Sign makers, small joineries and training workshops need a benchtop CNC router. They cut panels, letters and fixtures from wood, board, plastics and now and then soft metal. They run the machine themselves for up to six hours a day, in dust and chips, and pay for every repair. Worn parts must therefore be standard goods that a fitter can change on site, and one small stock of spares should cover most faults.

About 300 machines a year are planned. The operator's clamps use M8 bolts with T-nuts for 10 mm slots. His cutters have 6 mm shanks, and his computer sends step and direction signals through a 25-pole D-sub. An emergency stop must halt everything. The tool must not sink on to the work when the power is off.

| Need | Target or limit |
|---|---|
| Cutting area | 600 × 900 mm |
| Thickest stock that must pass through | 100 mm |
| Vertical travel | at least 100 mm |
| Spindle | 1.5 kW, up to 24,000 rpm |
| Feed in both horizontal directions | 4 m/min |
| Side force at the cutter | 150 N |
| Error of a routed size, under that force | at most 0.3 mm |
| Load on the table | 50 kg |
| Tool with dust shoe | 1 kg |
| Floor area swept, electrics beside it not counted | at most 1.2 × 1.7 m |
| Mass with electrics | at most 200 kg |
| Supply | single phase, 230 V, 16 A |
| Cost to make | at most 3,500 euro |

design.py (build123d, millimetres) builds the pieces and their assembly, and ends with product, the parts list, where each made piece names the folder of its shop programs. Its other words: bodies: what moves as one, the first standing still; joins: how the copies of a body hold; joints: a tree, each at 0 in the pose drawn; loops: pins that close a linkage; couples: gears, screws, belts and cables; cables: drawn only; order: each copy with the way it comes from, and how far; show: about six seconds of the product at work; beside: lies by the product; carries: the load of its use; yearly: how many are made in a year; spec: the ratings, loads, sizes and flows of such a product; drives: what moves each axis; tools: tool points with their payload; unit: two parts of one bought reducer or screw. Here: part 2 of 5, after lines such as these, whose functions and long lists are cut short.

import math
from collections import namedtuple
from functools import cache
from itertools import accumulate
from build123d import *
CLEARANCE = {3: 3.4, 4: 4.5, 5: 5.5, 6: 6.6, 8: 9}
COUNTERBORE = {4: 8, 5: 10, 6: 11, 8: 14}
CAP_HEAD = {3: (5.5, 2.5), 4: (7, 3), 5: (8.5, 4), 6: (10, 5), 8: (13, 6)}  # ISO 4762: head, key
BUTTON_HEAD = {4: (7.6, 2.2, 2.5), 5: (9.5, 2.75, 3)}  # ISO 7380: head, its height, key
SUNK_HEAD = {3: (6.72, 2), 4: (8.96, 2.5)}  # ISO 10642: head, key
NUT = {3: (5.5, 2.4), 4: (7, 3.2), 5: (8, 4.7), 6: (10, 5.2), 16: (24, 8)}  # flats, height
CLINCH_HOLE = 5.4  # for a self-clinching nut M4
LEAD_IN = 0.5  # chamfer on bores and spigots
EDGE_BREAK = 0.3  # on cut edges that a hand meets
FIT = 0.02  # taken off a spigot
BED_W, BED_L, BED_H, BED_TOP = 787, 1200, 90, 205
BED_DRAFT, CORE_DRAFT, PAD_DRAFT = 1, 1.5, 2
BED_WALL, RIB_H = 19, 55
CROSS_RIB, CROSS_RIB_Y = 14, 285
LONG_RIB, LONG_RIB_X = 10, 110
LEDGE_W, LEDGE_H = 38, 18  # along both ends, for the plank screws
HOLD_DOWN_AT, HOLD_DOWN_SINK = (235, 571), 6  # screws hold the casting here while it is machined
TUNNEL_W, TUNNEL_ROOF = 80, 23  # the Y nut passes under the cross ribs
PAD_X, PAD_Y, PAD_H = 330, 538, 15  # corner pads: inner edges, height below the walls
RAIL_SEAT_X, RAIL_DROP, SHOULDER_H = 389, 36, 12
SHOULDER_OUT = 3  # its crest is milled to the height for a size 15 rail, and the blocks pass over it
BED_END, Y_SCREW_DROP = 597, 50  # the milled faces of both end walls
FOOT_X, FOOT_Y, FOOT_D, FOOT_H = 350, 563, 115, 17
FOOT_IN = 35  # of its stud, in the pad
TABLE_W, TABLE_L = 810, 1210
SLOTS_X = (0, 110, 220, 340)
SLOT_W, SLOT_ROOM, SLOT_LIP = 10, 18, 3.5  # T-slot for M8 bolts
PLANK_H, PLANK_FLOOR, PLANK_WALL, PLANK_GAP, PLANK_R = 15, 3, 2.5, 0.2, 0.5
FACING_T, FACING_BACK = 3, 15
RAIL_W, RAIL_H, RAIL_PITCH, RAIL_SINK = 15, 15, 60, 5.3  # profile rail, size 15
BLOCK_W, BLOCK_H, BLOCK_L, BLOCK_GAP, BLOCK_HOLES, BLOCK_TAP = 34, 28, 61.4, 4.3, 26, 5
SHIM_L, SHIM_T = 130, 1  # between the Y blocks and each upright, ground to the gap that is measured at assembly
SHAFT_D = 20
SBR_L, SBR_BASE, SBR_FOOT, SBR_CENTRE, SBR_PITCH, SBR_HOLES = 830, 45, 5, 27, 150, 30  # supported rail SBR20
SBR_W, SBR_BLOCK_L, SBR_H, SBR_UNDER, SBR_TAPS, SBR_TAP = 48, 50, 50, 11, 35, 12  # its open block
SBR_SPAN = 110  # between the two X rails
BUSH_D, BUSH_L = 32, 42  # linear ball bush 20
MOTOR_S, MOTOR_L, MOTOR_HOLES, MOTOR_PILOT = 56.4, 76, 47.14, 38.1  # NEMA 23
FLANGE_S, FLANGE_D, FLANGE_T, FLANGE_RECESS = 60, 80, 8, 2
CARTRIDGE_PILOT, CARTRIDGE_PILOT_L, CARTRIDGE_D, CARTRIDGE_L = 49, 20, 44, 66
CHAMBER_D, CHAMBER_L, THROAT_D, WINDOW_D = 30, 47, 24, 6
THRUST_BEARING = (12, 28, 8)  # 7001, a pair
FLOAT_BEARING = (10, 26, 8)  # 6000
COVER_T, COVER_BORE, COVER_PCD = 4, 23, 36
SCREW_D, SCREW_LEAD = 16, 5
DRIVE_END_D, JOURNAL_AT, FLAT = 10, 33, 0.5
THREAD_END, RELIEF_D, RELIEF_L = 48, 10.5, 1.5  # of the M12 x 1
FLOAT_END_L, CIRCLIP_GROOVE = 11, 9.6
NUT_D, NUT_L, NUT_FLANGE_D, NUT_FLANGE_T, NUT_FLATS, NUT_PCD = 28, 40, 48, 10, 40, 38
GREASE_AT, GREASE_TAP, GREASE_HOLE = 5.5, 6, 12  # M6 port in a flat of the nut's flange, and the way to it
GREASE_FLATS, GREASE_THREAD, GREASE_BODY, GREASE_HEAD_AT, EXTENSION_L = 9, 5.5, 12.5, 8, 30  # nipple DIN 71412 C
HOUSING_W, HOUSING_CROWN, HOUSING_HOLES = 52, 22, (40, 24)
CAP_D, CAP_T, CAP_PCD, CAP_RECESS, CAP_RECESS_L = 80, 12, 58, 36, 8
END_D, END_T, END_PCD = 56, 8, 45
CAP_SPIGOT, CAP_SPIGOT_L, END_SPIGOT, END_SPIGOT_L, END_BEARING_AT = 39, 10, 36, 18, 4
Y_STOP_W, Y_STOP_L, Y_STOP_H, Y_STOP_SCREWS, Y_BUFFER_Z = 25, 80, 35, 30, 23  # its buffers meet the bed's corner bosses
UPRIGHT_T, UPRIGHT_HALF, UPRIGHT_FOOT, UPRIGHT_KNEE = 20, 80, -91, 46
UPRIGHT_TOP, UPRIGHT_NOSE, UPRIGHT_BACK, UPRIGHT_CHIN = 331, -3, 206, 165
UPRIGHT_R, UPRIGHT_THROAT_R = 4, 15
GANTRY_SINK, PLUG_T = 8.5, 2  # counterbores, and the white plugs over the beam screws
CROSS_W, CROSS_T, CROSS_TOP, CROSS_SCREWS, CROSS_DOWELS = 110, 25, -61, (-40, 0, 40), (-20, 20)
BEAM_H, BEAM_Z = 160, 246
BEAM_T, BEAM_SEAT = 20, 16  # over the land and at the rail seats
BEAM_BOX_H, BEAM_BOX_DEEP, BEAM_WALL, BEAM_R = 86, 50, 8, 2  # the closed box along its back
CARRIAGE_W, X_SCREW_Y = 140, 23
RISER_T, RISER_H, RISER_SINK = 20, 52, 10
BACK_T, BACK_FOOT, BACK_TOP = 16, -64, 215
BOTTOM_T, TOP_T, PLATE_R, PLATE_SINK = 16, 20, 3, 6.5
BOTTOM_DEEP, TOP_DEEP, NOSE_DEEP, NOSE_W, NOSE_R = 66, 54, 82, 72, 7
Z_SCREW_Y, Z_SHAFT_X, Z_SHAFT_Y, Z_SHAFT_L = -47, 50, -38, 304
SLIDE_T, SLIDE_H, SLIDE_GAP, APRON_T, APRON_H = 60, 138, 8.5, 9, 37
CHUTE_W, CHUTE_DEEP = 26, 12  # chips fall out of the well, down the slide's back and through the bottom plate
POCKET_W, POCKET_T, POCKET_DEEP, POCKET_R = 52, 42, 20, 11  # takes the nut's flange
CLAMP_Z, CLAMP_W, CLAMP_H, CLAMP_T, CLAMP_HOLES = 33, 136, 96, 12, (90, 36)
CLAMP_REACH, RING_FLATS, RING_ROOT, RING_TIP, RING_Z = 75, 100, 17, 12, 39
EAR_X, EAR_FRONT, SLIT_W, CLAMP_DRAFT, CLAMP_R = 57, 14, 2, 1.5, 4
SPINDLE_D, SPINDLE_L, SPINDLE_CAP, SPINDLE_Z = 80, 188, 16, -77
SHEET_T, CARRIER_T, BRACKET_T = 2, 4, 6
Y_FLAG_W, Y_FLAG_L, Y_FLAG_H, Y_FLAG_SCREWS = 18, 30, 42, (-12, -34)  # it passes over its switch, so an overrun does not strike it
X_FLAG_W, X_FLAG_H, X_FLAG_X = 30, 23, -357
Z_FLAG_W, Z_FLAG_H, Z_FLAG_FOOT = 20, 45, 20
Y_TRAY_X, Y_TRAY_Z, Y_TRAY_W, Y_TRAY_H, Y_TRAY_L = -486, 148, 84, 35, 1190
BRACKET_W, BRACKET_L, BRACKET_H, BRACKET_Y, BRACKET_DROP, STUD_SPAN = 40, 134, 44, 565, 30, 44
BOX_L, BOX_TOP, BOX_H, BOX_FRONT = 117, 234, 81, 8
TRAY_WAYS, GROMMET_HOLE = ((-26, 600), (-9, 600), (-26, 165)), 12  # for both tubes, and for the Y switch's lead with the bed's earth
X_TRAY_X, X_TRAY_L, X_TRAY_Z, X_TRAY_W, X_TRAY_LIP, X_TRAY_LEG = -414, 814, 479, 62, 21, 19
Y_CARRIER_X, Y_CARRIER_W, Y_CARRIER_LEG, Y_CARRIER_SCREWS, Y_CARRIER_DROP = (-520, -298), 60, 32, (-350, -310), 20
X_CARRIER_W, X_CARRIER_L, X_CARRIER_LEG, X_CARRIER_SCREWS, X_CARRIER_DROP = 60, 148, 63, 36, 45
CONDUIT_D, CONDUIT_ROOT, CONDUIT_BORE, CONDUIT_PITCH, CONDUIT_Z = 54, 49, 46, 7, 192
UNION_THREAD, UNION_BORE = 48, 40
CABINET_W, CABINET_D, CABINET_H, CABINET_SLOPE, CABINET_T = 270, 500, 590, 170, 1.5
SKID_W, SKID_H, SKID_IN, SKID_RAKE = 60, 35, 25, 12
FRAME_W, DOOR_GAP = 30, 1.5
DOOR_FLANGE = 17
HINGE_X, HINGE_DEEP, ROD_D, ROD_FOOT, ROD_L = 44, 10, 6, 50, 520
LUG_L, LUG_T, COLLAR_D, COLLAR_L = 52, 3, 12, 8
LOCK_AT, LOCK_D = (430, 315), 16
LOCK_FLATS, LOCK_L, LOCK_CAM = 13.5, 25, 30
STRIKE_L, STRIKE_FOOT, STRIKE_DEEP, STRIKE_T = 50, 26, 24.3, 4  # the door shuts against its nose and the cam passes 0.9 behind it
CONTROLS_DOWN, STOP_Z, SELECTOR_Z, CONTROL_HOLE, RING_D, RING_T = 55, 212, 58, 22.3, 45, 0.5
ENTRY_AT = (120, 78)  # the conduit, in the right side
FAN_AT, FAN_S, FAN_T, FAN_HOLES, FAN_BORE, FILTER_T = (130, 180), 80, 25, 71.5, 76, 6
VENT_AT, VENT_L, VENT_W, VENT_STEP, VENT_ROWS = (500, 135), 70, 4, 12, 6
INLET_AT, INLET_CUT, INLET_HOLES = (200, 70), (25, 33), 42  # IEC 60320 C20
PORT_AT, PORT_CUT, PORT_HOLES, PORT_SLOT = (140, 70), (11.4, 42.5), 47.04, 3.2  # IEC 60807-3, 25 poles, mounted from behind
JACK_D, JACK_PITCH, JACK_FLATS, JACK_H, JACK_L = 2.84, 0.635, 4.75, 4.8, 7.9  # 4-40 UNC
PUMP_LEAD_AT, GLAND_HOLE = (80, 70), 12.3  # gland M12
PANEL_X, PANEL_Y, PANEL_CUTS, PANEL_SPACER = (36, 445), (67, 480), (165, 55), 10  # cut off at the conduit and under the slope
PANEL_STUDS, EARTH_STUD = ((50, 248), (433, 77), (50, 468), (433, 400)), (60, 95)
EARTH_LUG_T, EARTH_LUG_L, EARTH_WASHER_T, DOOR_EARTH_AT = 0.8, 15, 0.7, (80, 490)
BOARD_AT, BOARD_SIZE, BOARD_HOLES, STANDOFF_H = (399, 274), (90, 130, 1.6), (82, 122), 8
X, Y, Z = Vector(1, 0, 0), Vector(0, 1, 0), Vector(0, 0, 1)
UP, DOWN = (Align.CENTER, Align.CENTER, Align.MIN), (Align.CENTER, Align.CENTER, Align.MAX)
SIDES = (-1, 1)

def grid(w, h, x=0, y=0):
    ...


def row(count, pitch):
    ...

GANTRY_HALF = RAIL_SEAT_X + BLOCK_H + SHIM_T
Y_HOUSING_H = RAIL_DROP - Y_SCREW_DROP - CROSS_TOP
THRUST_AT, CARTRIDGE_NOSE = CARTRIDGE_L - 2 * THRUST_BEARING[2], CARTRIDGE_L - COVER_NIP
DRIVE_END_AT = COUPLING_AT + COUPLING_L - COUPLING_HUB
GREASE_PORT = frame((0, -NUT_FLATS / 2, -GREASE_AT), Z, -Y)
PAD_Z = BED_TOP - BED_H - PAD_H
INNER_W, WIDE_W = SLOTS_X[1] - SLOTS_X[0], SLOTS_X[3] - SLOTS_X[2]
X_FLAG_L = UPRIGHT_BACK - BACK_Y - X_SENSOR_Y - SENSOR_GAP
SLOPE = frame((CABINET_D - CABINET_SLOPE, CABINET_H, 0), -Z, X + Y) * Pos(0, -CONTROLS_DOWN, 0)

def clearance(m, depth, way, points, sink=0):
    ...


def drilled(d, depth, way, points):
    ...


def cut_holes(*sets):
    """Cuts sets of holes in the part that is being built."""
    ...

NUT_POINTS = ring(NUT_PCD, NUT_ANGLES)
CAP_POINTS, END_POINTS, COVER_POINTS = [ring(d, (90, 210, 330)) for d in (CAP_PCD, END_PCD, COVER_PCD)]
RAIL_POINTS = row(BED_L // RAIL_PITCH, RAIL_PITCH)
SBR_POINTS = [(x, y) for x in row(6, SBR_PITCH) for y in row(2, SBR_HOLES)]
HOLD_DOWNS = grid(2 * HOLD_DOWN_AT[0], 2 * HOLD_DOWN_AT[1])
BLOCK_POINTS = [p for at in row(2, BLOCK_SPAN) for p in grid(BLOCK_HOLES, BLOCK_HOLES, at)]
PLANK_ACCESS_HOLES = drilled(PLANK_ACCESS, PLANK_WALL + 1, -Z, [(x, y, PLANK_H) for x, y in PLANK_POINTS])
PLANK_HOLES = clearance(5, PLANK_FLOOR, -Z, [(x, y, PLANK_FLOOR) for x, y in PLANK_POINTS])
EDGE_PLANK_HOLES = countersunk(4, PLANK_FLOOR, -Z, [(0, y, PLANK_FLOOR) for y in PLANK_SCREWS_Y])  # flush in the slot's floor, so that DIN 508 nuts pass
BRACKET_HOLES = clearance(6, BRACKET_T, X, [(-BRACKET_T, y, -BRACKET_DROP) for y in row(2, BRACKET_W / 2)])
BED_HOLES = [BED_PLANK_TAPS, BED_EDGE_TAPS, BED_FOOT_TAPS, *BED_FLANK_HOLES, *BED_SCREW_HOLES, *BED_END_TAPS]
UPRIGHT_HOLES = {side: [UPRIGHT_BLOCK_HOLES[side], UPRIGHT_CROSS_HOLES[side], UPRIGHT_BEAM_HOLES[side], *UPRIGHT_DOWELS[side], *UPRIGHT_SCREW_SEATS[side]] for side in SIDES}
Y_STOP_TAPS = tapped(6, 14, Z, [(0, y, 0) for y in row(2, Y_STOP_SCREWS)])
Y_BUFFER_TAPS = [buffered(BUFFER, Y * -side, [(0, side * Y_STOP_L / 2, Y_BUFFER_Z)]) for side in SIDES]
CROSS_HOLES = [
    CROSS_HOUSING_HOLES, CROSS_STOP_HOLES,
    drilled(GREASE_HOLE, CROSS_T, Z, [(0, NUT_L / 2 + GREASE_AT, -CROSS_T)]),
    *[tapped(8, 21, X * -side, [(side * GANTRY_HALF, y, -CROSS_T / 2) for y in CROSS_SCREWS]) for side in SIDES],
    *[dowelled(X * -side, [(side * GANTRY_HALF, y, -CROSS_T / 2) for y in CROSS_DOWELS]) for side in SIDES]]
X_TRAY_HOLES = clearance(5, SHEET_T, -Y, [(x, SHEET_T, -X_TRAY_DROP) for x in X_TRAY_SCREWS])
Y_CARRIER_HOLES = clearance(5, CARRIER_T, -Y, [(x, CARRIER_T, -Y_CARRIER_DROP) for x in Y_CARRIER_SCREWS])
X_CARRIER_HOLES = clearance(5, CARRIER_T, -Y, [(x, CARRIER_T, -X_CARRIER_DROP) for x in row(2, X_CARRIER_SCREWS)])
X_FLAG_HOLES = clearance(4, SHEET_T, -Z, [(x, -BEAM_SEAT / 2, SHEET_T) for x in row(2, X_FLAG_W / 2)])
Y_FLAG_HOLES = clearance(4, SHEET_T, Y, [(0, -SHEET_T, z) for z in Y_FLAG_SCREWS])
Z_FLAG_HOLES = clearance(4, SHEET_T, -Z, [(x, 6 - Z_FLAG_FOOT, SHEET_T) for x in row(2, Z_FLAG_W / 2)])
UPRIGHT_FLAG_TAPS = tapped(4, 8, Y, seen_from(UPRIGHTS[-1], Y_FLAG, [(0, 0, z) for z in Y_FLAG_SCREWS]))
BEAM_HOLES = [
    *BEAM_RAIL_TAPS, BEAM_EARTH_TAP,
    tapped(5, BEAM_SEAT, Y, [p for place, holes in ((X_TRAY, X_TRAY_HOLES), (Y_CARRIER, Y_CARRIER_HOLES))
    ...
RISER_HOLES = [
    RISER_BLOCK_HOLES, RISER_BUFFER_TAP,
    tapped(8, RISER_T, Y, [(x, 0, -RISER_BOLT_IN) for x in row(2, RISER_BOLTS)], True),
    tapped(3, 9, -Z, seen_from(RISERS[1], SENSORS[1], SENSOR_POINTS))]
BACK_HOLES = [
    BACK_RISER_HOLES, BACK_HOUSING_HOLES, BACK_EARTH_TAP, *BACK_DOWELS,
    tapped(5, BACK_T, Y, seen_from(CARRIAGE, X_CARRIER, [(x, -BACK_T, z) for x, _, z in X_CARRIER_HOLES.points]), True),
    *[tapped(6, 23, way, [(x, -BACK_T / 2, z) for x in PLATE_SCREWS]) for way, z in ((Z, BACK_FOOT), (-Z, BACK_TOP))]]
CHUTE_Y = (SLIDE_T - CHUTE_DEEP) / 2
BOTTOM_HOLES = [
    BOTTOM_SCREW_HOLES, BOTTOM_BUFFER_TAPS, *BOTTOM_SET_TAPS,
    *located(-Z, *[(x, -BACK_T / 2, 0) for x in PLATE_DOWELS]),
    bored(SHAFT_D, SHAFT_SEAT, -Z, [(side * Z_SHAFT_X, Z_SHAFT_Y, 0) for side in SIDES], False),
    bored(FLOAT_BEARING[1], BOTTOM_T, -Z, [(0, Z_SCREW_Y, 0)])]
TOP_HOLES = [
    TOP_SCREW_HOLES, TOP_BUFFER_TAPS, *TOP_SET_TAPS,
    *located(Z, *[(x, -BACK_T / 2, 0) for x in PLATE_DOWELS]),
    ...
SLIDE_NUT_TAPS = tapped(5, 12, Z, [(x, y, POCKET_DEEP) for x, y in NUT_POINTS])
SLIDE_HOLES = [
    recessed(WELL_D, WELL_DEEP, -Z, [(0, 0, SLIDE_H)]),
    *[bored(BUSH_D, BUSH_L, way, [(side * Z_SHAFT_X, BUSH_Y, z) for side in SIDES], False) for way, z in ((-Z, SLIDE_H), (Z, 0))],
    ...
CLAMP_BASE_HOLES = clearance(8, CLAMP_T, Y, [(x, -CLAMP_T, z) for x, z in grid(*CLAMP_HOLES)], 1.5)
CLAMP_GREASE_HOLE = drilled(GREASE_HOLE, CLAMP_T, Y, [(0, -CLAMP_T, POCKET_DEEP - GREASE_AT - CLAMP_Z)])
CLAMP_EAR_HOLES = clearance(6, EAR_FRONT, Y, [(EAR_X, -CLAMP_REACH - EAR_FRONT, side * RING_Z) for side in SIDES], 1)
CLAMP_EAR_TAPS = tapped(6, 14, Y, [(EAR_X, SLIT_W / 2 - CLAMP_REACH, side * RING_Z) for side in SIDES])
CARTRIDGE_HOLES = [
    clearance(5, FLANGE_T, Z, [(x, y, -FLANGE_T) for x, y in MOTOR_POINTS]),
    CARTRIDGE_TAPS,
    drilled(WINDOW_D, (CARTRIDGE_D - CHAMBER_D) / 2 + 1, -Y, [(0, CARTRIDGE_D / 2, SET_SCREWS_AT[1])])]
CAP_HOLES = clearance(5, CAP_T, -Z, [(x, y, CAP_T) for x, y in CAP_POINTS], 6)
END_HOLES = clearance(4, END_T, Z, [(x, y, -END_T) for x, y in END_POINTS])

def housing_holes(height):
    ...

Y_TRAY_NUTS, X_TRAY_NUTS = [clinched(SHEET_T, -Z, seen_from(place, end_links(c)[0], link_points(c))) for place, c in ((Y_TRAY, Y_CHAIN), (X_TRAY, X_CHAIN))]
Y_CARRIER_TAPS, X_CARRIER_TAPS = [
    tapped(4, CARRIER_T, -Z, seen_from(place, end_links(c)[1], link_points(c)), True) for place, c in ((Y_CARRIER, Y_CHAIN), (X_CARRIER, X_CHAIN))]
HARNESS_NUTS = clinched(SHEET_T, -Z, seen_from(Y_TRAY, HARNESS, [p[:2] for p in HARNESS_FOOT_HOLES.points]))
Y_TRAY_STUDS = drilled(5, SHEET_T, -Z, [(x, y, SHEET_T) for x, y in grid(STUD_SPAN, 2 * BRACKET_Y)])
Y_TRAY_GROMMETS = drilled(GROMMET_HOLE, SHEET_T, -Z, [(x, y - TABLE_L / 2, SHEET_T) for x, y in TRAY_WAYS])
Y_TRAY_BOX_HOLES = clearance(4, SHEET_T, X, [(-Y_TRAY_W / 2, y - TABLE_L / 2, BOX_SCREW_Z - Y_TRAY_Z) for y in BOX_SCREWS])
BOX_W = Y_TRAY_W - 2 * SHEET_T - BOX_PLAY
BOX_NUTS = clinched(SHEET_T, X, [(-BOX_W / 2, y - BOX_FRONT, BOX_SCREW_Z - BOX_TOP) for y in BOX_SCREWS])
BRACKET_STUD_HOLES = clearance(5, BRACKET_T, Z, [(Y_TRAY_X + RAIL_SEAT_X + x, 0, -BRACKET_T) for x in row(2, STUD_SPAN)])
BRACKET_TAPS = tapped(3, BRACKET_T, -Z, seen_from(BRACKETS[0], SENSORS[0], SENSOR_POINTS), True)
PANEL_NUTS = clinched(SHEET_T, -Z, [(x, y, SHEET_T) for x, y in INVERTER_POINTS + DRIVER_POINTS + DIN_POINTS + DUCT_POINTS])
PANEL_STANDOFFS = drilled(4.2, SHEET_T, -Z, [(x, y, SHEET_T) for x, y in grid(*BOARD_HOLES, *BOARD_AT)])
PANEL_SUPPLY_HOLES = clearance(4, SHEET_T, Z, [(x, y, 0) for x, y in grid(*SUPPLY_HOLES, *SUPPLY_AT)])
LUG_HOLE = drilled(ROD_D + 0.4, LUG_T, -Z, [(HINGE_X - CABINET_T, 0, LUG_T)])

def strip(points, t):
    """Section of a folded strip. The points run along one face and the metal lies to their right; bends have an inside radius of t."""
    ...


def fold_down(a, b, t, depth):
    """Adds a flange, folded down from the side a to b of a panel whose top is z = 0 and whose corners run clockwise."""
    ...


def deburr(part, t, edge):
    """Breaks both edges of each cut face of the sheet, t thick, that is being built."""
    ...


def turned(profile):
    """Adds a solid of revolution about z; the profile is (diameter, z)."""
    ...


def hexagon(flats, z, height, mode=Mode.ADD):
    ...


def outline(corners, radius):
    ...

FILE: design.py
# ================================================================ bed and table
def make_bed_casting(stock=0):
    """The bed as cast, parted at its top; "stock" lies on the top and under the pads, and half of it on each side."""
    low = -BED_H - PAD_H - stock
    lean, spread = math.tan(math.radians(BED_DRAFT)), math.tan(math.radians(CORE_DRAFT))
    floor = -BED_H - PAD_H - 10  # the pockets are drawn below the bed and narrow upward
    with BuildPart() as bed:
        with BuildSketch(Plane.XY.offset(stock)):
            RectangleRounded(BED_W + stock + 2 * stock * lean, BED_L + 2 * stock * lean, 3 + stock * lean)
        extrude(amount=low - stock, taper=BED_DRAFT)
        with BuildSketch(mode=Mode.PRIVATE) as room:
            Rectangle(BED_W - 2 * BED_WALL, BED_L - 2 * BED_WALL)
            with Locations(*grid(BED_W, BED_L)):
                Rectangle(BED_W - 2 * PAD_X + 8, BED_L - 2 * PAD_Y + 8, mode=Mode.SUBTRACT)
        with BuildSketch(Plane.XY.offset(floor)) as windows:
            add(room.sketch)
            with GridLocations(1, CROSS_RIB_Y, 1, 3):
                Rectangle(BED_W, CROSS_RIB, mode=Mode.SUBTRACT)
            with GridLocations(2 * LONG_RIB_X, 1, 2, 1):
                Rectangle(LONG_RIB, BED_L, mode=Mode.SUBTRACT)
            fillet(windows.vertices(), 8)
            offset(amount=-floor * spread)
        extrude(amount=stock + 1 - floor, taper=CORE_DRAFT, mode=Mode.SUBTRACT)
        with BuildSketch(Plane.XY.offset(floor)) as under:  # below the ribs the walls are 1 thinner
            add(room.sketch)
            fillet(under.vertices(), 8)
            offset(amount=1 - floor * spread)
        extrude(amount=-RIB_H - floor, taper=CORE_DRAFT, mode=Mode.SUBTRACT)
        for w, length in ((2 * PAD_X, BED_L + 20), (BED_W + 20, 2 * PAD_Y)):  # between the corner pads
            with BuildSketch(Plane.XY.offset(floor)):
                Rectangle(w + 2, length + 2)
            extrude(amount=-BED_H - floor, taper=PAD_DRAFT, mode=Mode.SUBTRACT)
        with BuildSketch(Plane.XY.offset(floor)):
            Rectangle(TUNNEL_W + 6, 2 * CROSS_RIB_Y + 60)
        extrude(amount=-TUNNEL_ROOF - floor, taper=2, mode=Mode.SUBTRACT)
        with BuildSketch(Plane.YZ) as ledges:
            edge, wall = BED_L / 2 - LEDGE_W, BED_L / 2 - BED_WALL + 1
            Polygon((edge - stock * spread, stock), (edge + LEDGE_H * spread, -LEDGE_H), (wall, -LEDGE_H), (wall, -2 * LEDGE_H), (wall + 5, -2 * LEDGE_H), (wall + 5, stock), align=None)
            fillet(ledges.vertices().filter_by(lambda v: (v.X, v.Y) == (wall, -LEDGE_H)), 4)
            mirror(about=Plane.YZ)
        extrude(amount=PAD_X + 10, both=True)
    return bed.part


def make_bed():
    with BuildPart() as bed:
        add(make_bed_casting())
        shoulder = -RAIL_DROP - RAIL_W / 2  # each profile rail lies against it
        for side in SIDES:
            with Locations((side * (RAIL_SEAT_X + 5), 0, shoulder)):
                Box(10, BED_L + 2, BED_H, align=UP, mode=Mode.SUBTRACT)
            with Locations((side * (RAIL_SEAT_X + 5), 0, shoulder - SHOULDER_H)):
                Box(10, BED_L + 2, BED_H, align=DOWN, mode=Mode.SUBTRACT)
        Box(2 * (RAIL_SEAT_X + SHOULDER_OUT), 2 * BED_END, 3 * BED_H, mode=Mode.INTERSECT)
        cut_holes(*BED_HOLES)
        with Locations(*HOLD_DOWNS):
            CounterBoreHole(CLEARANCE[6] / 2, COUNTERBORE[8] / 2, HOLD_DOWN_SINK)
        with Locations(*[(x, y, -HOLD_DOWN_SINK) for x, y in HOLD_DOWNS]):
            Cone(0, COUNTERBORE[8] / 2, 0.3 * COUNTERBORE[8], align=DOWN, mode=Mode.SUBTRACT)  # the drill's point
    return bed.part


def plank_section(left, right, floor_left, floor_right, chambers):
    """Outline and chambers of a plank. left and right are the middles of the slots beside it; right is None on an edge plank."""
    lip = PLANK_H - SLOT_LIP
    a = left + SLOT_ROOM / 2
    b = floor_right if right is None else right - SLOT_ROOM / 2
    corners = [(floor_left, 0), (floor_right, 0)]
    if floor_right > b:
        corners += [(floor_right, PLANK_FLOOR), (b, PLANK_FLOOR)]
    corners += [(b, PLANK_H)] if right is None else [(b, lip), (right - SLOT_W / 2, lip), (right - SLOT_W / 2, PLANK_H)]
    corners += [(left + SLOT_W / 2, PLANK_H), (left + SLOT_W / 2, lip), (a, lip), (a, PLANK_FLOOR), (floor_left, PLANK_FLOOR)]
    step = (b - a - PLANK_WALL) / chambers
    with BuildSketch() as section:
        add(outline(corners, PLANK_R))
        with Locations(*[((a + b) / 2 + x, (PLANK_FLOOR + PLANK_H - PLANK_WALL) / 2) for x in row(chambers, step)]):
            RectangleRounded(step - PLANK_WALL, PLANK_H - PLANK_FLOOR - PLANK_WALL, 2 * PLANK_R, mode=Mode.SUBTRACT)
    return section.sketch


INNER_SECTION = (-INNER_W / 2, INNER_W / 2, PLANK_GAP - INNER_W / 2, INNER_W / 2 - PLANK_GAP, 2)
WIDE_SECTION = (-WIDE_W / 2, WIDE_W / 2, PLANK_GAP - WIDE_W / 2, (WIDE_W - SLOT_ROOM) / 2, 2)
EDGE_SECTION = (0, None, PLANK_GAP - SLOT_ROOM / 2, TABLE_W / 2 - SLOTS_X[3], 1)


def plank(section, *holes):
    with BuildPart() as part:
        extrude(Plane.XZ * plank_section(*section), amount=TABLE_L / 2, both=True)
        chamfer(part.faces().filter_by(Axis.Y).edges(), EDGE_BREAK)
        cut_holes(*holes)
    return part.part


@cache
def make_inner_plank():
    return plank(INNER_SECTION, PLANK_ACCESS_HOLES, PLANK_HOLES)


def make_wide_plank():
    return plank(WIDE_SECTION, PLANK_ACCESS_HOLES, PLANK_HOLES)


def make_edge_plank():
    return plank(EDGE_SECTION, EDGE_PLANK_HOLES)


def make_inner_facing():
    with BuildPart() as facing:
        Box(INNER_W - SLOT_W, TABLE_L - 2 * FACING_BACK, FACING_T, align=UP)
    return facing.part


def make_wide_facing():
    with BuildPart() as facing:
        Box(WIDE_W - SLOT_W, TABLE_L - 2 * FACING_BACK, FACING_T, align=UP)
    return facing.part


# ================================================================ screw drives
@cache
def make_cartridge():
    pilot, c = CARTRIDGE_PILOT - FIT, LEAD_IN
    with BuildPart() as cartridge:
        turned([(MOTOR_PILOT + 0.1, -FLANGE_T), (FLANGE_D, -FLANGE_T), (FLANGE_D, 0), (pilot, 0),
                (pilot, CARTRIDGE_PILOT_L - c), (pilot - 2 * c, CARTRIDGE_PILOT_L), (CARTRIDGE_D, CARTRIDGE_PILOT_L),
                (CARTRIDGE_D, CARTRIDGE_NOSE), (THRUST_BEARING[1] + 2 * c, CARTRIDGE_NOSE), (THRUST_BEARING[1], CARTRIDGE_NOSE - c),
                (THRUST_BEARING[1], THRUST_AT), (THROAT_D, THRUST_AT), (THROAT_D, CHAMBER_L), (CHAMBER_D, CHAMBER_L),
                (CHAMBER_D, FLANGE_RECESS - FLANGE_T), (MOTOR_PILOT + 0.1, FLANGE_RECESS - FLANGE_T)])  # NEMA 23 pilot
        Box(FLANGE_S, FLANGE_S, 3 * CARTRIDGE_L, mode=Mode.INTERSECT)
        cut_holes(*CARTRIDGE_HOLES)
    return cartridge.part


def make_bearing_cover():
    with BuildPart() as cover:
        Cylinder(CARTRIDGE_D / 2, COVER_T, align=UP)
        with Locations((0, 0, COVER_T)):
            Hole(COVER_BORE / 2)
            with Locations(*COVER_POINTS):
                CounterSinkHole(CLEARANCE[3] / 2, SUNK_HEAD[3][0] / 2, counter_sink_angle=90)
    return cover.part


def make_end_cap():
    spigot, seat, c = CAP_SPIGOT, FLOAT_BEARING[1], LEAD_IN
    with BuildPart() as cap:
        turned([(seat, -CAP_SPIGOT_L), (spigot - 2 * c, -CAP_SPIGOT_L), (spigot, c - CAP_SPIGOT_L), (spigot, 0), (CAP_D, 0),
                (CAP_D, CAP_T - 2 * c), (CAP_D - 4 * c, CAP_T), (CAP_RECESS, CAP_T), (CAP_RECESS, CAP_T - CAP_RECESS_L),
                (seat + 2 * c, CAP_T - CAP_RECESS_L), (seat, CAP_T - CAP_RECESS_L - c)])
        cut_holes(CAP_HOLES)
    return cap.part


def make_end_housing():
    spigot, seat, c = END_SPIGOT - FIT, FLOAT_BEARING[1], LEAD_IN
    with BuildPart() as housing:
        turned([(seat, -END_T), (END_D - 2 * c, -END_T), (END_D, c - END_T), (END_D, 0), (spigot, 0), (spigot, END_SPIGOT_L - c),
                (spigot - 2 * c, END_SPIGOT_L), (seat + 2 * c, END_SPIGOT_L), (seat, END_SPIGOT_L - c)])
        cut_holes(END_HOLES)
    return housing.part


def nut_housing(height):
    with BuildPart() as housing:
        with Locations((0, height, 0)):
            Box(HOUSING_W, height + HOUSING_CROWN, NUT_L, align=(Align.CENTER, Align.MAX, Align.MIN))
        cut_holes(*housing_holes(height))
    return housing.part


def make_y_nut_housing():
    return nut_housing(Y_HOUSING_H)


def make_x_nut_housing():
    return nut_housing(X_SCREW_Y)


# ================================================================ gantry
def upright_outline():
    corners = [(UPRIGHT_BACK, UPRIGHT_TOP), (UPRIGHT_NOSE, UPRIGHT_TOP), (-UPRIGHT_HALF, UPRIGHT_KNEE), (-UPRIGHT_HALF, UPRIGHT_FOOT),
               (UPRIGHT_HALF, UPRIGHT_FOOT), (UPRIGHT_HALF, UPRIGHT_CHIN), (UPRIGHT_BACK, UPRIGHT_CHIN)]
    return outline(corners, [UPRIGHT_THROAT_R if corner == (UPRIGHT_HALF, UPRIGHT_CHIN) else UPRIGHT_R for corner in corners])


def upright(side, *more):
    with BuildPart() as plate:
        extrude(Plane.YZ * upright_outline(), amount=UPRIGHT_T, dir=X * side)
        cut_holes(*UPRIGHT_HOLES[side], *more)
    return plate.part


def make_left_upright():
    return upright(-1, UPRIGHT_FLAG_TAPS)


def make_right_upright():
    return upright(1)


def make_cross_member():
    with BuildPart() as bar:
        Box(2 * GANTRY_HALF, CROSS_W, CROSS_T, align=DOWN)
        cut_holes(*CROSS_HOLES)
    return bar.part


def make_y_stop():
    with BuildPart() as stop:
        Box(Y_STOP_W, Y_STOP_L, Y_STOP_H, align=UP)
        cut_holes(Y_STOP_TAPS, *Y_BUFFER_TAPS)
    return stop.part


def make_y_shim():
    with BuildPart() as shim:
        with BuildSketch():
            RectangleRounded(SHIM_L, BLOCK_W + 2, 2)
            with Locations(*BLOCK_POINTS):
                Circle(CLEARANCE[4] / 2, mode=Mode.SUBTRACT)
        extrude(amount=SHIM_T)
    return shim.part


def beam_section(stock=0):
    """A plate with a closed box behind it; "stock" lies on the rail seats and their shoulders."""
    before, behind = (Align.MAX, Align.CENTER), (Align.MIN, Align.CENTER)
    with BuildSketch() as section:
        Rectangle(BEAM_SEAT + stock, BEAM_H, align=before)
        Rectangle(BEAM_T, SBR_SPAN - SBR_BASE + 2 * stock, align=before)  # the land that both rails lie against
        Rectangle(BEAM_BOX_DEEP, BEAM_BOX_H, align=behind)
        Rectangle(BEAM_BOX_DEEP - BEAM_WALL, BEAM_BOX_H - 2 * BEAM_WALL, align=behind, mode=Mode.SUBTRACT)
        fillet(section.vertices().filter_by(lambda v: v.X > -1), BEAM_R)
        if stock:
            fillet(section.vertices().filter_by(lambda v: v.X < -BEAM_SEAT), PLANK_R)
    return section.sketch


def make_beam():
    with BuildPart() as beam:
        extrude(Plane.YZ * beam_section(), amount=GANTRY_HALF, both=True)
        chamfer(beam.faces().filter_by(Axis.X).edges().filter_by(lambda e: e.center().Y > -BEAM_SEAT + 1), EDGE_BREAK)  # where the ends stand out behind the uprights
        cut_holes(*BEAM_HOLES)
    return beam.part


# ================================================================ carriage, slide and clamp
def make_riser():
    with BuildPart() as riser:
        Box(CARRIAGE_W, RISER_T, RISER_H, align=(Align.CENTER, Align.MIN, Align.CENTER))
        cut_holes(*RISER_HOLES)
    return riser.part


def make_back_plate():
    with BuildPart() as plate:
        with Locations((0, 0, BACK_FOOT)):
            Box(CARRIAGE_W, BACK_T, BACK_TOP - BACK_FOOT, align=(Align.CENTER, Align.MAX, Align.MIN))
        cut_holes(*BACK_HOLES)
    return plate.part


def bottom_outline():
    half = CARRIAGE_W / 2
    return outline([(half, 0), (-half, 0), (-half, -BOTTOM_DEEP), (half, -BOTTOM_DEEP)], PLATE_R)


def top_outline():
    half, nose = CARRIAGE_W / 2, NOSE_W / 2
    corners = [(half, 0), (-half, 0), (-half, -TOP_DEEP), (-nose, -TOP_DEEP), (-nose, -NOSE_DEEP), (nose, -NOSE_DEEP), (nose, -TOP_DEEP), (half, -TOP_DEEP)]
    return outline(corners, [NOSE_R if (abs(x), y) == (nose, -TOP_DEEP) else PLATE_R for x, y in corners])


def make_bottom_plate():
    with BuildPart() as plate:
        extrude(bottom_outline(), amount=BOTTOM_T, dir=-Z)
        with BuildSketch():
            with Locations((0, Z_SCREW_Y + CHUTE_Y)):
                SlotOverall(CHUTE_W + CHUTE_DEEP, CHUTE_DEEP)
        extrude(amount=-BOTTOM_T, mode=Mode.SUBTRACT)
        cut_holes(*BOTTOM_HOLES)
    return plate.part


def make_top_plate():
    with BuildPart() as plate:
        extrude(top_outline(), amount=TOP_T, dir=Z)
        cut_holes(*TOP_HOLES)
    return plate.part


def pocket_outline():
    with BuildSketch() as pocket:
        RectangleRounded(POCKET_W, POCKET_T, POCKET_R)
    return pocket.sketch


def make_slide():
    with BuildPart() as slide:
        Box(CARRIAGE_W, SLIDE_T, SLIDE_H, align=UP)
        with Locations((0, -SLIDE_T / 2, 0)):
            Box(CARRIAGE_W, APRON_T, APRON_H, align=(Align.CENTER, Align.MIN, Align.MAX))
        extrude(pocket_outline(), amount=POCKET_DEEP, mode=Mode.SUBTRACT)
        with Locations((0, CHUTE_Y, 0)):
            Box(CHUTE_W, CHUTE_DEEP, SLIDE_H, align=UP, mode=Mode.SUBTRACT)
        cut_holes(*SLIDE_HOLES, SLIDE_NUT_TAPS)
    return slide.part


def make_clamp_casting(stock=0):
    """The clamp as cast, with solid rings, parted at its back; "stock" lies on the back."""
    lean = math.tan(math.radians(CLAMP_DRAFT))
    half, corner, tip, ear = RING_FLATS / 2, RING_FLATS / 2 * math.tan(math.radians(22.5)), -CLAMP_REACH - RING_FLATS / 2, -CLAMP_REACH - EAR_FRONT
    knee = -CLAMP_REACH - corner
    with BuildPart() as clamp:
        with BuildSketch() as plan:
            right = [(corner, tip), (half, knee), (half + (ear - knee) * lean, ear), (CLAMP_W / 2 + ear * lean, ear), (CLAMP_W / 2 + stock * lean, stock)]
            Polygon(*right, *[(-x, y) for x, y in reversed(right)], align=None)
            fillet(plan.vertices().filter_by(lambda v: v.Y < ear - 1), CLAMP_R)
        extrude(amount=CLAMP_H, both=True)
        with BuildSketch(Plane.YZ) as side:
            upper = [(-CLAMP_T, RING_Z - RING_ROOT / 2), (tip - 1, RING_Z - RING_TIP / 2), (tip - 1, CLAMP_H / 2 + (tip - 1) * lean), (stock, CLAMP_H / 2 + stock * lean)]
            Polygon(*[(y, -z) for y, z in upper], *reversed(upper), align=None)
            fillet(side.vertices().filter_by(lambda v: abs(v.X + CLAMP_T) < 0.1), CLAMP_R)
        extrude(amount=CLAMP_W, both=True, mode=Mode.INTERSECT)
    return clamp.part


def make_spindle_clamp():
    with BuildPart() as clamp:
        add(make_clamp_casting())
        with Locations((0, -CLAMP_REACH, 0)):
            Cylinder(SPINDLE_D / 2, 2 * CLAMP_H, mode=Mode.SUBTRACT)
            Box(CLAMP_W, SLIT_W, 2 * CLAMP_H, align=(Align.MIN, Align.CENTER, Align.CENTER), mode=Mode.SUBTRACT)
        cut_holes(CLAMP_BASE_HOLES, CLAMP_GREASE_HOLE, CLAMP_EAR_HOLES, CLAMP_EAR_TAPS)
    return clamp.part


# ================================================================ trays, brackets and flags
def make_y_tray(edge=EDGE_BREAK):
    half = Y_TRAY_W / 2
    with BuildPart() as tray:
        extrude(Plane.XZ * strip([(half, Y_TRAY_H), (half, 0), (-half, 0), (-half, Y_TRAY_H)], SHEET_T), amount=Y_TRAY_L / 2, both=True)
        deburr(tray, SHEET_T, edge)
        cut_holes(Y_TRAY_NUTS, HARNESS_NUTS, Y_TRAY_STUDS, Y_TRAY_GROMMETS, Y_TRAY_BOX_HOLES)
    return tray.part


def make_tray_bracket():
    with BuildPart() as bracket:
        extrude(Plane.XZ * strip([(-BRACKET_L, 0), (0, 0), (0, -BRACKET_H)], BRACKET_T), amount=BRACKET_W / 2, both=True)
        cut_holes(BRACKET_HOLES, BRACKET_STUD_HOLES, BRACKET_TAPS)
    return bracket.part


def make_junction_box():
    half, front = BOX_W / 2 - 2 * SHEET_T, 2 * SHEET_T
    corners = [(half, BOX_L), (half, front), (-half, front), (-half, BOX_L)]
    with BuildPart() as box:
        with Locations((0, front, 0)):
            Box(2 * half, BOX_L - front, SHEET_T, align=(Align.CENTER, Align.MIN, Align.MAX))
        for a, b in zip(corners, corners[1:]):
            fold_down(a, b, SHEET_T, BOX_H)
        cut_holes(BOX_NUTS, drilled(UNION_THREAD + 0.5, SHEET_T, Y, [(0, 0, CONDUIT_Z - BOX_TOP)]))
    return box.part


def make_x_tray(edge=EDGE_BREAK):
    with BuildPart() as tray:
        extrude(Plane.YZ.offset(X_TRAY_X) * strip([(0, -X_TRAY_LEG), (0, 0), (X_TRAY_W, 0), (X_TRAY_W, X_TRAY_LIP)], SHEET_T), amount=X_TRAY_L, dir=X)
        deburr(tray, SHEET_T, edge)
        cut_holes(X_TRAY_HOLES, X_TRAY_NUTS)
    return tray.part


def make_y_chain_carrier():
    start, end = Y_CARRIER_X
    with BuildPart() as carrier:
        extrude(Plane.YZ.offset(start) * strip([(0, -Y_CARRIER_LEG), (0, 0), (Y_CARRIER_W, 0)], CARRIER_T), amount=end - start, dir=X)
        cut_holes(Y_CARRIER_HOLES, Y_CARRIER_TAPS)
    return carrier.part


def make_x_chain_carrier():
    with BuildPart() as carrier:
        extrude(Plane.YZ * strip([(0, -X_CARRIER_LEG), (0, 0), (X_CARRIER_L, 0)], CARRIER_T), amount=X_CARRIER_W / 2, both=True)
        cut_holes(X_CARRIER_HOLES, X_CARRIER_TAPS)
    return carrier.part


def make_y_flag():
    with BuildPart() as flag:
        extrude(Plane.YZ * strip([(-Y_FLAG_L, SHEET_T), (0, SHEET_T), (0, -Y_FLAG_H)], SHEET_T), amount=Y_FLAG_W / 2, both=True)
        cut_holes(Y_FLAG_HOLES)
    return flag.part


def make_x_flag():
    with BuildPart() as flag:
        extrude(Plane.YZ * strip([(0, 0), (-X_FLAG_L, 0), (-X_FLAG_L, X_FLAG_H)], SHEET_T), amount=X_FLAG_W / 2, both=True)
        cut_holes(X_FLAG_HOLES)
    return flag.part


def make_z_flag():
    with BuildPart() as flag:
        extrude(Plane.YZ * strip([(0, Z_FLAG_H), (0, 0), (-Z_FLAG_FOOT, 0)], SHEET_T), amount=Z_FLAG_W / 2, both=True)
        cut_holes(Z_FLAG_HOLES)
    return flag.part


# ================================================================ cabinet
def cabinet_corners(inset, foot=None):
    """The side view, clockwise from the rear foot, "inset" inside the skin."""
    mitre, low = inset * math.tan(math.radians(22.5)), SKID_H + (inset if foot is None else foot)
    return [(inset, low), (inset, CABINET_H - inset), (CABINET_D - CABINET_SLOPE - mitre, CABINET_H - inset),
            (CABINET_D - inset, CABINET_H - CABINET_SLOPE - mitre), (CABINET_D - inset, low)]


def control_hole():
    """IEC 60947-5-1, with its notch."""
    with BuildSketch() as hole:
        Circle(CONTROL_HOLE / 2)
        Rectangle(3.2, 24.1 - CONTROL_HOLE / 2, align=(Align.CENTER, Align.MIN))
    return hole.sketch

def make_cabinet_wrap(edge=EDGE_BREAK):
    rear = Plane((0, 0, 0), x_dir=Y, z_dir=X)
    with BuildPart() as wrap:
        extrude(strip(cabinet_corners(0), CABINET_T), amount=CABINET_W, dir=Z)
        with BuildSketch(rear):
            with Locations(VENT_AT):
                with GridLocations(VENT_STEP, VENT_L + VENT_STEP, VENT_ROWS, 2):
                    SlotOverall(VENT_L, VENT_W, rotation=90)
        extrude(amount=CABINET_T, mode=Mode.SUBTRACT)
        deburr(wrap, CABINET_T, edge)
        with BuildSketch(rear):
            with Locations(FAN_AT):
                Circle(FAN_BORE / 2)
                with GridLocations(FAN_HOLES, FAN_HOLES, 2, 2):
                    Circle(CLEARANCE[4] / 2)
            with Locations(INLET_AT):
                RectangleRounded(*INLET_CUT, 2)
                with GridLocations(1, INLET_HOLES, 1, 2):
                    Circle(CLEARANCE[3] / 2)
            with Locations(PORT_AT):
                RectangleRounded(*PORT_CUT, 2)
                SlotCenterToCenter(PORT_HOLES, PORT_SLOT, rotation=90)
            with Locations(PUMP_LEAD_AT):
                Circle(GLAND_HOLE / 2)
        extrude(amount=CABINET_T, mode=Mode.SUBTRACT)
        with BuildSketch(Plane(SLOPE)):
            with Locations((-STOP_Z, 0), (-SELECTOR_Z, 0)):
                add(control_hole())
        extrude(amount=-CABINET_T, mode=Mode.SUBTRACT)
    return wrap.part


def make_cabinet_side(edge=EDGE_BREAK):
    with BuildPart() as side:
        with BuildSketch():
            add(outline(cabinet_corners(CABINET_T, 0), CABINET_T))
            with Locations(ENTRY_AT):
                Circle((UNION_THREAD + 0.5) / 2, mode=Mode.SUBTRACT)
        extrude(amount=CABINET_T, dir=Z)
        deburr(side, CABINET_T, edge)
    return side.part


def make_door_frame(edge=EDGE_BREAK):
    with BuildPart() as side:
        with BuildSketch():
            add(outline(cabinet_corners(CABINET_T, 0), CABINET_T))
            add(outline(cabinet_corners(FRAME_W), CABINET_T), mode=Mode.SUBTRACT)
        extrude(amount=CABINET_T, dir=-Z)
        deburr(side, CABINET_T, edge)
    return side.part


def make_cabinet_floor(edge=EDGE_BREAK):
    with BuildPart() as floor:
        with Locations((CABINET_T, 0, CABINET_T)):
            Box(CABINET_D - 2 * CABINET_T, CABINET_T, CABINET_W - 2 * CABINET_T, align=Align.MIN)
        deburr(floor, CABINET_T, edge)
        cut_holes(drilled(ROD_D + 0.4, CABINET_T, Y, [(HINGE_X, 0, CABINET_W - HINGE_DEEP)]))
    return floor.part


def make_skid(edge=EDGE_BREAK):
    """A pan, drawn upside down from its sole; its ends widen toward the cabinet's middle."""
    t, half = CABINET_T, CABINET_W / 2
    corners = [(2 * t, 2 * t - half), (2 * t, half - 2 * t), (SKID_W - 2 * t, half - 2 * t), (SKID_W - 2 * t, 2 * t - half)]
    with BuildPart() as skid:
        with Locations((SKID_W / 2, 0, 0)):
            Box(SKID_W - 4 * t, CABINET_W - 4 * t, t, align=DOWN)
        for a, b in zip(corners, corners[1:] + corners[:1]):
            fold_down(a, b, t, SKID_H)
        with BuildSketch(Plane.XZ.offset(half - t), Plane.XZ.offset(-half)):
            Polygon((SKID_W - 2.5 * t, -2 * t), (SKID_W - 2.5 * t, -SKID_H), (SKID_W + SKID_RAKE, -SKID_H), (SKID_W + SKID_RAKE, t - SKID_H), align=None)
        extrude(amount=t)
        if edge:
            chamfer(skid.edges().filter_by(Axis.Z).filter_by(lambda e: e.length > SKID_H / 2), edge)  # at its open corners
        cut_holes(drilled(ROD_D + 0.4, t, -Z, [(HINGE_X - SKID_IN, half - HINGE_DEEP, 0)]))
    return skid.part


def make_lug():
    with BuildPart() as lug:
        with BuildSketch() as flat:
            Rectangle(LUG_L, 2 * (HINGE_DEEP - CABINET_T), align=(Align.MIN, Align.CENTER))
            fillet(flat.vertices().group_by(Axis.X)[-1], 3)
        extrude(amount=LUG_T)
        cut_holes(LUG_HOLE)
    return lug.part


def make_strike():
    """It stands on edge in the corner of front wall and frame: x from the wall, y in from the door's face."""
    corners = [(0, CABINET_T), (STRIKE_FOOT, CABINET_T), (STRIKE_FOOT, DOOR_FLANGE), (STRIKE_L, DOOR_FLANGE), (STRIKE_L, STRIKE_DEEP), (0, STRIKE_DEEP)]
    with BuildPart() as strike:
        extrude(outline(corners, 2), amount=STRIKE_T, dir=Z)
    return strike.part


def make_door():
    edge = FRAME_W + DOOR_GAP
    corners = cabinet_corners(edge + 2 * CABINET_T)
    with BuildPart() as door:
        with BuildSketch():
            Polygon(*reversed(corners), align=None)
        extrude(amount=CABINET_T, dir=-Z)
        for a, b in zip(corners, corners[1:] + corners[:1]):
            fold_down(a, b, CABINET_T, DOOR_FLANGE)
        with BuildSketch():
            with Locations(LOCK_AT):
                Circle(LOCK_D / 2 + 0.1)
                Rectangle(2 * LOCK_D, LOCK_FLATS + 0.2, mode=Mode.INTERSECT)
        extrude(amount=-CABINET_T, mode=Mode.SUBTRACT)
        cut_holes(drilled(ROD_D + 0.4, CABINET_H, Y, [(HINGE_X, 0, -HINGE_DEEP)]))
    return door.part


def make_hinge_rod():
    with BuildPart() as rod:
        Cylinder(ROD_D / 2, ROD_L, align=UP)
        chamfer(rod.edges().filter_by(GeomType.CIRCLE), LEAD_IN)
    return rod.part


def make_mounting_plate():
    (x0, x1), (y0, y1), (low, high) = PANEL_X, PANEL_Y, PANEL_CUTS
    with BuildPart() as plate:
        with BuildSketch():
            add(outline([(x0 + low, y0), (x1, y0), (x1, y1 - high), (x1 - high, y1), (x0, y1), (x0, y0 + low)], 4))
            with Locations(*PANEL_STUDS):
                Circle(CLEARANCE[6] / 2 + 0.2, mode=Mode.SUBTRACT)
        extrude(amount=SHEET_T, dir=Z)
        cut_holes(PANEL_NUTS, PANEL_STANDOFFS, PANEL_SUPPLY_HOLES)
    return plate.part


def make_breakout_board():
    with BuildPart() as board:
        with BuildSketch():
            Rectangle(*BOARD_SIZE[:2])
            with GridLocations(*BOARD_HOLES, 2, 2):
                Circle(1.6, mode=Mode.SUBTRACT)
        extrude(amount=BOARD_SIZE[2])
    return board.part


# ================================================================ bought: fasteners
def shank(m, length):
    turned([(0, 0), (m, 0), (m, 0.12 * m - length), (0.76 * m, -length), (0, -length)])


@cache
def make_cap_screw(m, length):
    head, key = CAP_HEAD[m]
    with BuildPart() as screw:
        shank(m, length)
        turned([(0, 0), (head, 0), (head, 0.9 * m), (0.9 * head, m), (0, m)])
        hexagon(key, 0.45 * m, m, Mode.SUBTRACT)
    return screw.part


@cache
def make_button_screw(m, length):
    head, height, key = BUTTON_HEAD[m]
    with BuildPart() as screw:
        shank(m, length)
        Cylinder(head / 2, height, align=UP)
        fillet(screw.edges().group_by(Axis.Z)[-1], 0.85 * height)
        hexagon(key, 0.4 * height, height, Mode.SUBTRACT)
    return screw.part


@cache
def make_sunk_screw(m, length):
    head, key = SUNK_HEAD[m]
    with BuildPart() as screw:
        shank(m, length)
        Cone(m / 2, head / 2, (head - m) / 2, align=DOWN)
        hexagon(key, -0.44 * m, m, Mode.SUBTRACT)
    return screw.part


@cache
def make_set_screw(m, length):
    with BuildPart() as screw:
        shank(m, length)
        hexagon(m / 2, -0.39 * length, length, Mode.SUBTRACT)
    return screw.part


@cache
def make_nut(m):
    flats, height = NUT[m]
    with BuildPart() as nut:
        hexagon(flats, 0, height)
        Cylinder(m / 2, height, align=UP, mode=Mode.SUBTRACT)
    return nut.part


@cache
def make_nylon_nut(m, flats, steel, height):
    with BuildPart() as nut:
        hexagon(flats, 0, steel)
        with Locations((0, 0, steel)):
            Cone(0.47 * flats, 0.4 * flats, height - steel, align=UP)
        Cylinder(m / 2, height, align=UP, mode=Mode.SUBTRACT)
    return nut.part


@cache
def make_clinch_nut():
    with BuildPart() as nut:
        turned([(4, -0.9), (CLINCH_HOLE, -0.9), (CLINCH_HOLE, 0), (7.9, 0), (7.9, 2), (4, 2)])
    return nut.part


def make_collar():
    with BuildPart() as collar:
        add(make_sleeve(COLLAR_D, ROD_D + 2 * FIT, COLLAR_L))
        cut_holes(drilled(4, COLLAR_D / 2, -X, [(COLLAR_D / 2, 0, COLLAR_L / 2)]))
    return collar.part


@cache
def make_pin(d, length):
    with BuildPart() as pin:
        Cylinder(d / 2, length, align=UP)
        chamfer(pin.edges().filter_by(GeomType.CIRCLE), 0.6)
    return pin.part


@cache
def make_sleeve(d, bore, length):
    with BuildPart() as sleeve:
        Cylinder(d / 2, length, align=UP)
        Cylinder(bore / 2, length, align=UP, mode=Mode.SUBTRACT)
    return sleeve.part


@cache
def make_weld_stud(length, flange=7.5):
    with BuildPart() as stud:
        turned([(0, 0), (flange, 0), (flange, 1), (5.4, 1), (5.4, 2), (6, 2), (6, length - 0.6), (4.8, length), (0, length)])
    return stud.part


@cache
def make_earth_lug():
    with BuildPart() as lug:
        with BuildSketch():
            Circle(6)
            Rectangle(EARTH_LUG_L - 4, 3.4, align=(Align.MIN, Align.CENTER))
            Circle(3.2, mode=Mode.SUBTRACT)
        extrude(amount=EARTH_LUG_T)
        with BuildSketch(Plane.YZ.offset(EARTH_LUG_L)):  # the crimp barrel; its blue sleeve is left off
            with Locations((0, 2)):
                Circle(2)
                Circle(2 - EARTH_LUG_T, mode=Mode.SUBTRACT)
        extrude(amount=-4.8)
    return lug.part


@cache
def make_buffer(b):
    with BuildPart() as buffer:
        Cylinder(b.d / 2, b.height, align=UP)
        fillet(buffer.edges().group_by(Axis.Z)[-1], b.d / 10)
        shank(b.m, b.stud)
    return buffer.part


@cache
def make_grease_nipple():
    foot = GREASE_FLATS / 2
    with BuildPart() as nipple:
        shank(6, GREASE_THREAD)
        with BuildSketch():
            RegularPolygon(foot, 6, major_radius=False, rotation=30)
        extrude(amount=GREASE_BODY)
        with BuildSketch(Plane.XY.offset(GREASE_HEAD_AT)):
            Polygon((0, 0), (foot + 7.5, 0), (foot + 7.5, 1.6), (foot + 4.9, 3.25), (foot + 3.8, 3.25), (foot + 2.8, 2.45), (foot + 1.4, 2.45), (foot, 3), (0, 3), align=None)
        revolve(axis=Axis((0, 0, GREASE_HEAD_AT), X))
        with Locations((0, 0, GREASE_HEAD_AT)):
            Cylinder(1.25, GREASE_HEAD_AT + GREASE_THREAD, align=DOWN, mode=Mode.SUBTRACT)
    return nipple.part


@cache
def make_grease_extension():
    with BuildPart() as extension:
        shank(6, GREASE_THREAD)
        hexagon(GREASE_FLATS, 0, EXTENSION_L)
        with Locations((0, 0, EXTENSION_L)):
            CounterBoreHole(1.25, 3, GREASE_TAP + 2)
    return extension.part


@cache
def make_jack_post():
    with BuildPart() as post:
        shank(JACK_D, JACK_L)
        hexagon(JACK_FLATS, 0, JACK_H)
        with Locations((0, 0, JACK_H)):
            Hole(JACK_D / 2, JACK_H - 1)
    return post.part


def keyed(size, play=0):
    """The outline of a plug that goes in one way only."""
    w, h = size[0] - play, size[1] - play
    with BuildSketch() as shape:
        Rectangle(w, h)
        chamfer(shape.vertices().group_by(Axis.Y)[-1], size[1] / 4)
    return shape.sketch


@cache
def make_lead_plug(socket, length):
    with BuildPart() as plug:
        extrude(Plane.XY.offset(-socket[2]) * keyed(socket, 0.1), amount=length, dir=Z)
    return plug.part


def make_circlip():
    with BuildPart() as clip:
        with BuildSketch():
            with Locations((0, 0.4)):
                Circle(CIRCLIP_GROOVE / 2 + 1.4)
            with Locations((0, -5.5)):
                RectangleRounded(8.4, 4.8, 1.5)
                Rectangle(2.4, 6, mode=Mode.SUBTRACT)
            with GridLocations(5.4, 1, 2, 1):
                with Locations((0, -6.2)):
                    Circle(0.75, mode=Mode.SUBTRACT)
            Circle(CIRCLIP_GROOVE / 2, mode=Mode.SUBTRACT)
        extrude(amount=1)
    return clip.part


@cache
def make_hole_plug():
    with BuildPart() as plug:
        d = COUNTERBORE[6]  # a barb on its thin skirt bites into the counterbore
        turned([(0, 0), (d, 0), (d - 0.4, -0.8), (d + 0.4, -0.8), (d + 0.4, 0.5 - PLUG_T), (d - 0.6, -PLUG_T), (d - 1.4, -PLUG_T), (d - 1.4, -0.6), (0, -0.6)])
    return plug.part


def make_grommet():
    with BuildPart() as grommet:
        turned([(8, 2), (16, 2), (16, 0), (GROMMET_HOLE, 0), (GROMMET_HOLE, -SHEET_T), (GROMMET_HOLE + 2.4, -SHEET_T), (GROMMET_HOLE, -SHEET_T - 2), (8, -SHEET_T - 2)])
    return grommet.part


def make_gland():
    with BuildPart() as gland:
        turned([(0, -8), (12, -8), (12, 5.5), (16.7, 5.5), (16.7, 16), (12, 22), (0, 22)])
        hexagon(15, 0, 3.5)
        Cylinder(3.25, 50, mode=Mode.SUBTRACT)
    return gland.part


def make_gland_nut():
    with BuildPart() as nut:
        hexagon(15, 0, 2.8)
        Cylinder(6, 6, mode=Mode.SUBTRACT)
    return nut.part


# ================================================================ bought: guides and drives
def make_foot():
    top = PAD_Z + FOOT_IN
    with BuildPart() as foot:
        turned([(0, 0), (FOOT_D, 0), (FOOT_D, FOOT_H - 2), (FOOT_D - 4, FOOT_H), (FOOT_D - 18, FOOT_H), (FOOT_D - 30, FOOT_H - 6), (44, FOOT_H - 6),
                (36, FOOT_H + 3), (22, FOOT_H + 5), (22, 62), (16, 65), (16, top - 1.5), (13, top), (0, top)])
        hexagon(24, FOOT_H + 5, 12)
    return foot.part


def rail_section(play):
    w, waist = RAIL_W / 2 + play, RAIL_W / 2 - 2 + play
    half = [(w, 0), (w, 6.8), (waist, 8.7), (waist, 10.2), (w, 12), (w, RAIL_H - 0.8 + play), (w - 0.8, RAIL_H + play)]
    with BuildSketch() as section:
        Polygon(*half, *[(-y, z) for y, z in reversed(half)], align=None)
    return Plane.YZ * section.sketch


def make_profile_rail():
    with BuildPart() as rail:
        extrude(rail_section(0), amount=BED_END, both=True)
        with Locations(*[(x, 0, RAIL_H) for x in RAIL_POINTS]):
            CounterBoreHole(CLEARANCE[4] / 2, 3.75, RAIL_SINK)
    return rail.part


@cache
def make_rail_block():
    with BuildPart() as block:
        with Locations((0, 0, BLOCK_GAP)):
            Box(BLOCK_L - 22, BLOCK_W, BLOCK_H - BLOCK_GAP, align=UP)
            Box(BLOCK_L, BLOCK_W - 1, BLOCK_H - BLOCK_GAP - 1.2, align=UP)  # end caps with their wipers
        extrude(rail_section(0.05), amount=BLOCK_L, both=True, mode=Mode.SUBTRACT)
        with Locations(*[(x, y, BLOCK_H) for x, y in grid(BLOCK_HOLES, BLOCK_HOLES)]):
            Cylinder(2, BLOCK_TAP, align=DOWN, mode=Mode.SUBTRACT)
    return block.part


def make_round_rail():
    with BuildPart() as rail:
        with BuildSketch(Plane.YZ):
            with Locations((0, SBR_CENTRE)):
                Circle(SHAFT_D / 2)
        extrude(amount=SBR_L / 2, both=True)
    return rail.part


def make_rail_support():
    with BuildPart() as support:
        with BuildSketch(Plane.YZ):
            Rectangle(SBR_BASE, SBR_FOOT, align=(Align.CENTER, Align.MIN))
            Polygon((8, SBR_FOOT), (3.5, SBR_CENTRE - 8), (-3.5, SBR_CENTRE - 8), (-8, SBR_FOOT), align=None)
            with Locations((0, SBR_CENTRE)):
                Circle(SHAFT_D / 2, mode=Mode.SUBTRACT)
        extrude(amount=SBR_L / 2, both=True)
        cut_holes(clearance(5, SBR_FOOT, Z, SBR_POINTS))
    return support.part


@cache
def make_open_block():
    with BuildPart() as block:
        with BuildSketch(Plane.YZ) as section:
            with Locations((0, SBR_UNDER)):
                Rectangle(SBR_W, SBR_H - SBR_UNDER, align=(Align.CENTER, Align.MIN))
            chamfer(section.vertices().group_by(Axis.Y)[0], 5)
            with Locations((0, SBR_CENTRE)):
                Circle(SHAFT_D / 2 + FIT, mode=Mode.SUBTRACT)
            Polygon((0, SBR_CENTRE), (-12, SBR_FOOT), (12, SBR_FOOT), align=None, mode=Mode.SUBTRACT)
        extrude(amount=SBR_BLOCK_L / 2, both=True)
        with Locations(*[(x, y, SBR_H) for x, y in grid(SBR_TAPS, SBR_TAPS)]):
            Cylinder(3, SBR_TAP, align=DOWN, mode=Mode.SUBTRACT)
    return block.part


def make_ball_bush():
    bore = SHAFT_D + 2 * FIT
    with BuildPart() as bush:
        turned([(bore, 1), (27, 1), (27, 0), (BUSH_D - 1.2, 0), (BUSH_D, 0.6), (BUSH_D, BUSH_L - 0.6), (BUSH_D - 1.2, BUSH_L),
                (27, BUSH_L), (27, BUSH_L - 1), (bore, BUSH_L - 1)])
    return bush.part


def make_inner_ring(bearing):
    bore, _, width = bearing
    return make_sleeve(bore + 5.1, bore, width)


def make_outer_ring(bearing):
    bore, d, width = bearing
    with BuildPart() as outer:  # with the balls and both seals
        turned([(bore + 5.2, 0.4), (d - 5, 0.4), (d - 5, 0), (d - 0.6, 0), (d, 0.3), (d, width - 0.3), (d - 0.6, width), (d - 5, width),
                (d - 5, width - 0.4), (bore + 5.2, width - 0.4)])
    return outer.part


def make_ball_screw(end):
    journal, tail, groove = THRUST_BEARING[0], FLOAT_BEARING[0], end + FLOAT_BEARING[2]
    with BuildPart() as screw:
        turned([(0, DRIVE_END_AT), (DRIVE_END_D - 1, DRIVE_END_AT), (DRIVE_END_D, DRIVE_END_AT + 0.5), (DRIVE_END_D, JOURNAL_AT),
                (journal, JOURNAL_AT), (journal, THREAD_END), (RELIEF_D, THREAD_END), (RELIEF_D, THREAD_END + RELIEF_L), (journal, THREAD_END + RELIEF_L),
                (journal, CARTRIDGE_L), (SCREW_D, CARTRIDGE_L), (SCREW_D, end), (tail, end), (tail, groove),
                (CIRCLIP_GROOVE, groove), (CIRCLIP_GROOVE, groove + 1.1), (tail, groove + 1.1), (tail, end + FLOAT_END_L - 0.5),
                (tail - 1, end + FLOAT_END_L), (0, end + FLOAT_END_L)])
        with Locations((0, DRIVE_END_D / 2 - FLAT, JOURNAL_AT - 1)):
            Box(DRIVE_END_D, 1, JOURNAL_AT, align=(Align.CENTER, Align.MIN, Align.MAX), mode=Mode.SUBTRACT)
    return screw.part


def make_ball_nut():
    with BuildPart() as nut:
        turned([(SCREW_D, -NUT_FLANGE_T), (NUT_FLANGE_D, -NUT_FLANGE_T), (NUT_FLANGE_D, 0), (NUT_D - FIT, 0), (NUT_D - FIT, NUT_L - 0.8),
                (NUT_D - 1.6, NUT_L), (SCREW_D, NUT_L)])
        Box(2 * NUT_FLANGE_D, NUT_FLATS, 3 * NUT_L, mode=Mode.INTERSECT)
        cut_holes(clearance(5, NUT_FLANGE_T, -Z, NUT_POINTS))
        with Locations(GREASE_PORT):
            CounterBoreHole(1.25, 3, GREASE_TAP, NUT_FLATS / 2)
    return nut.part
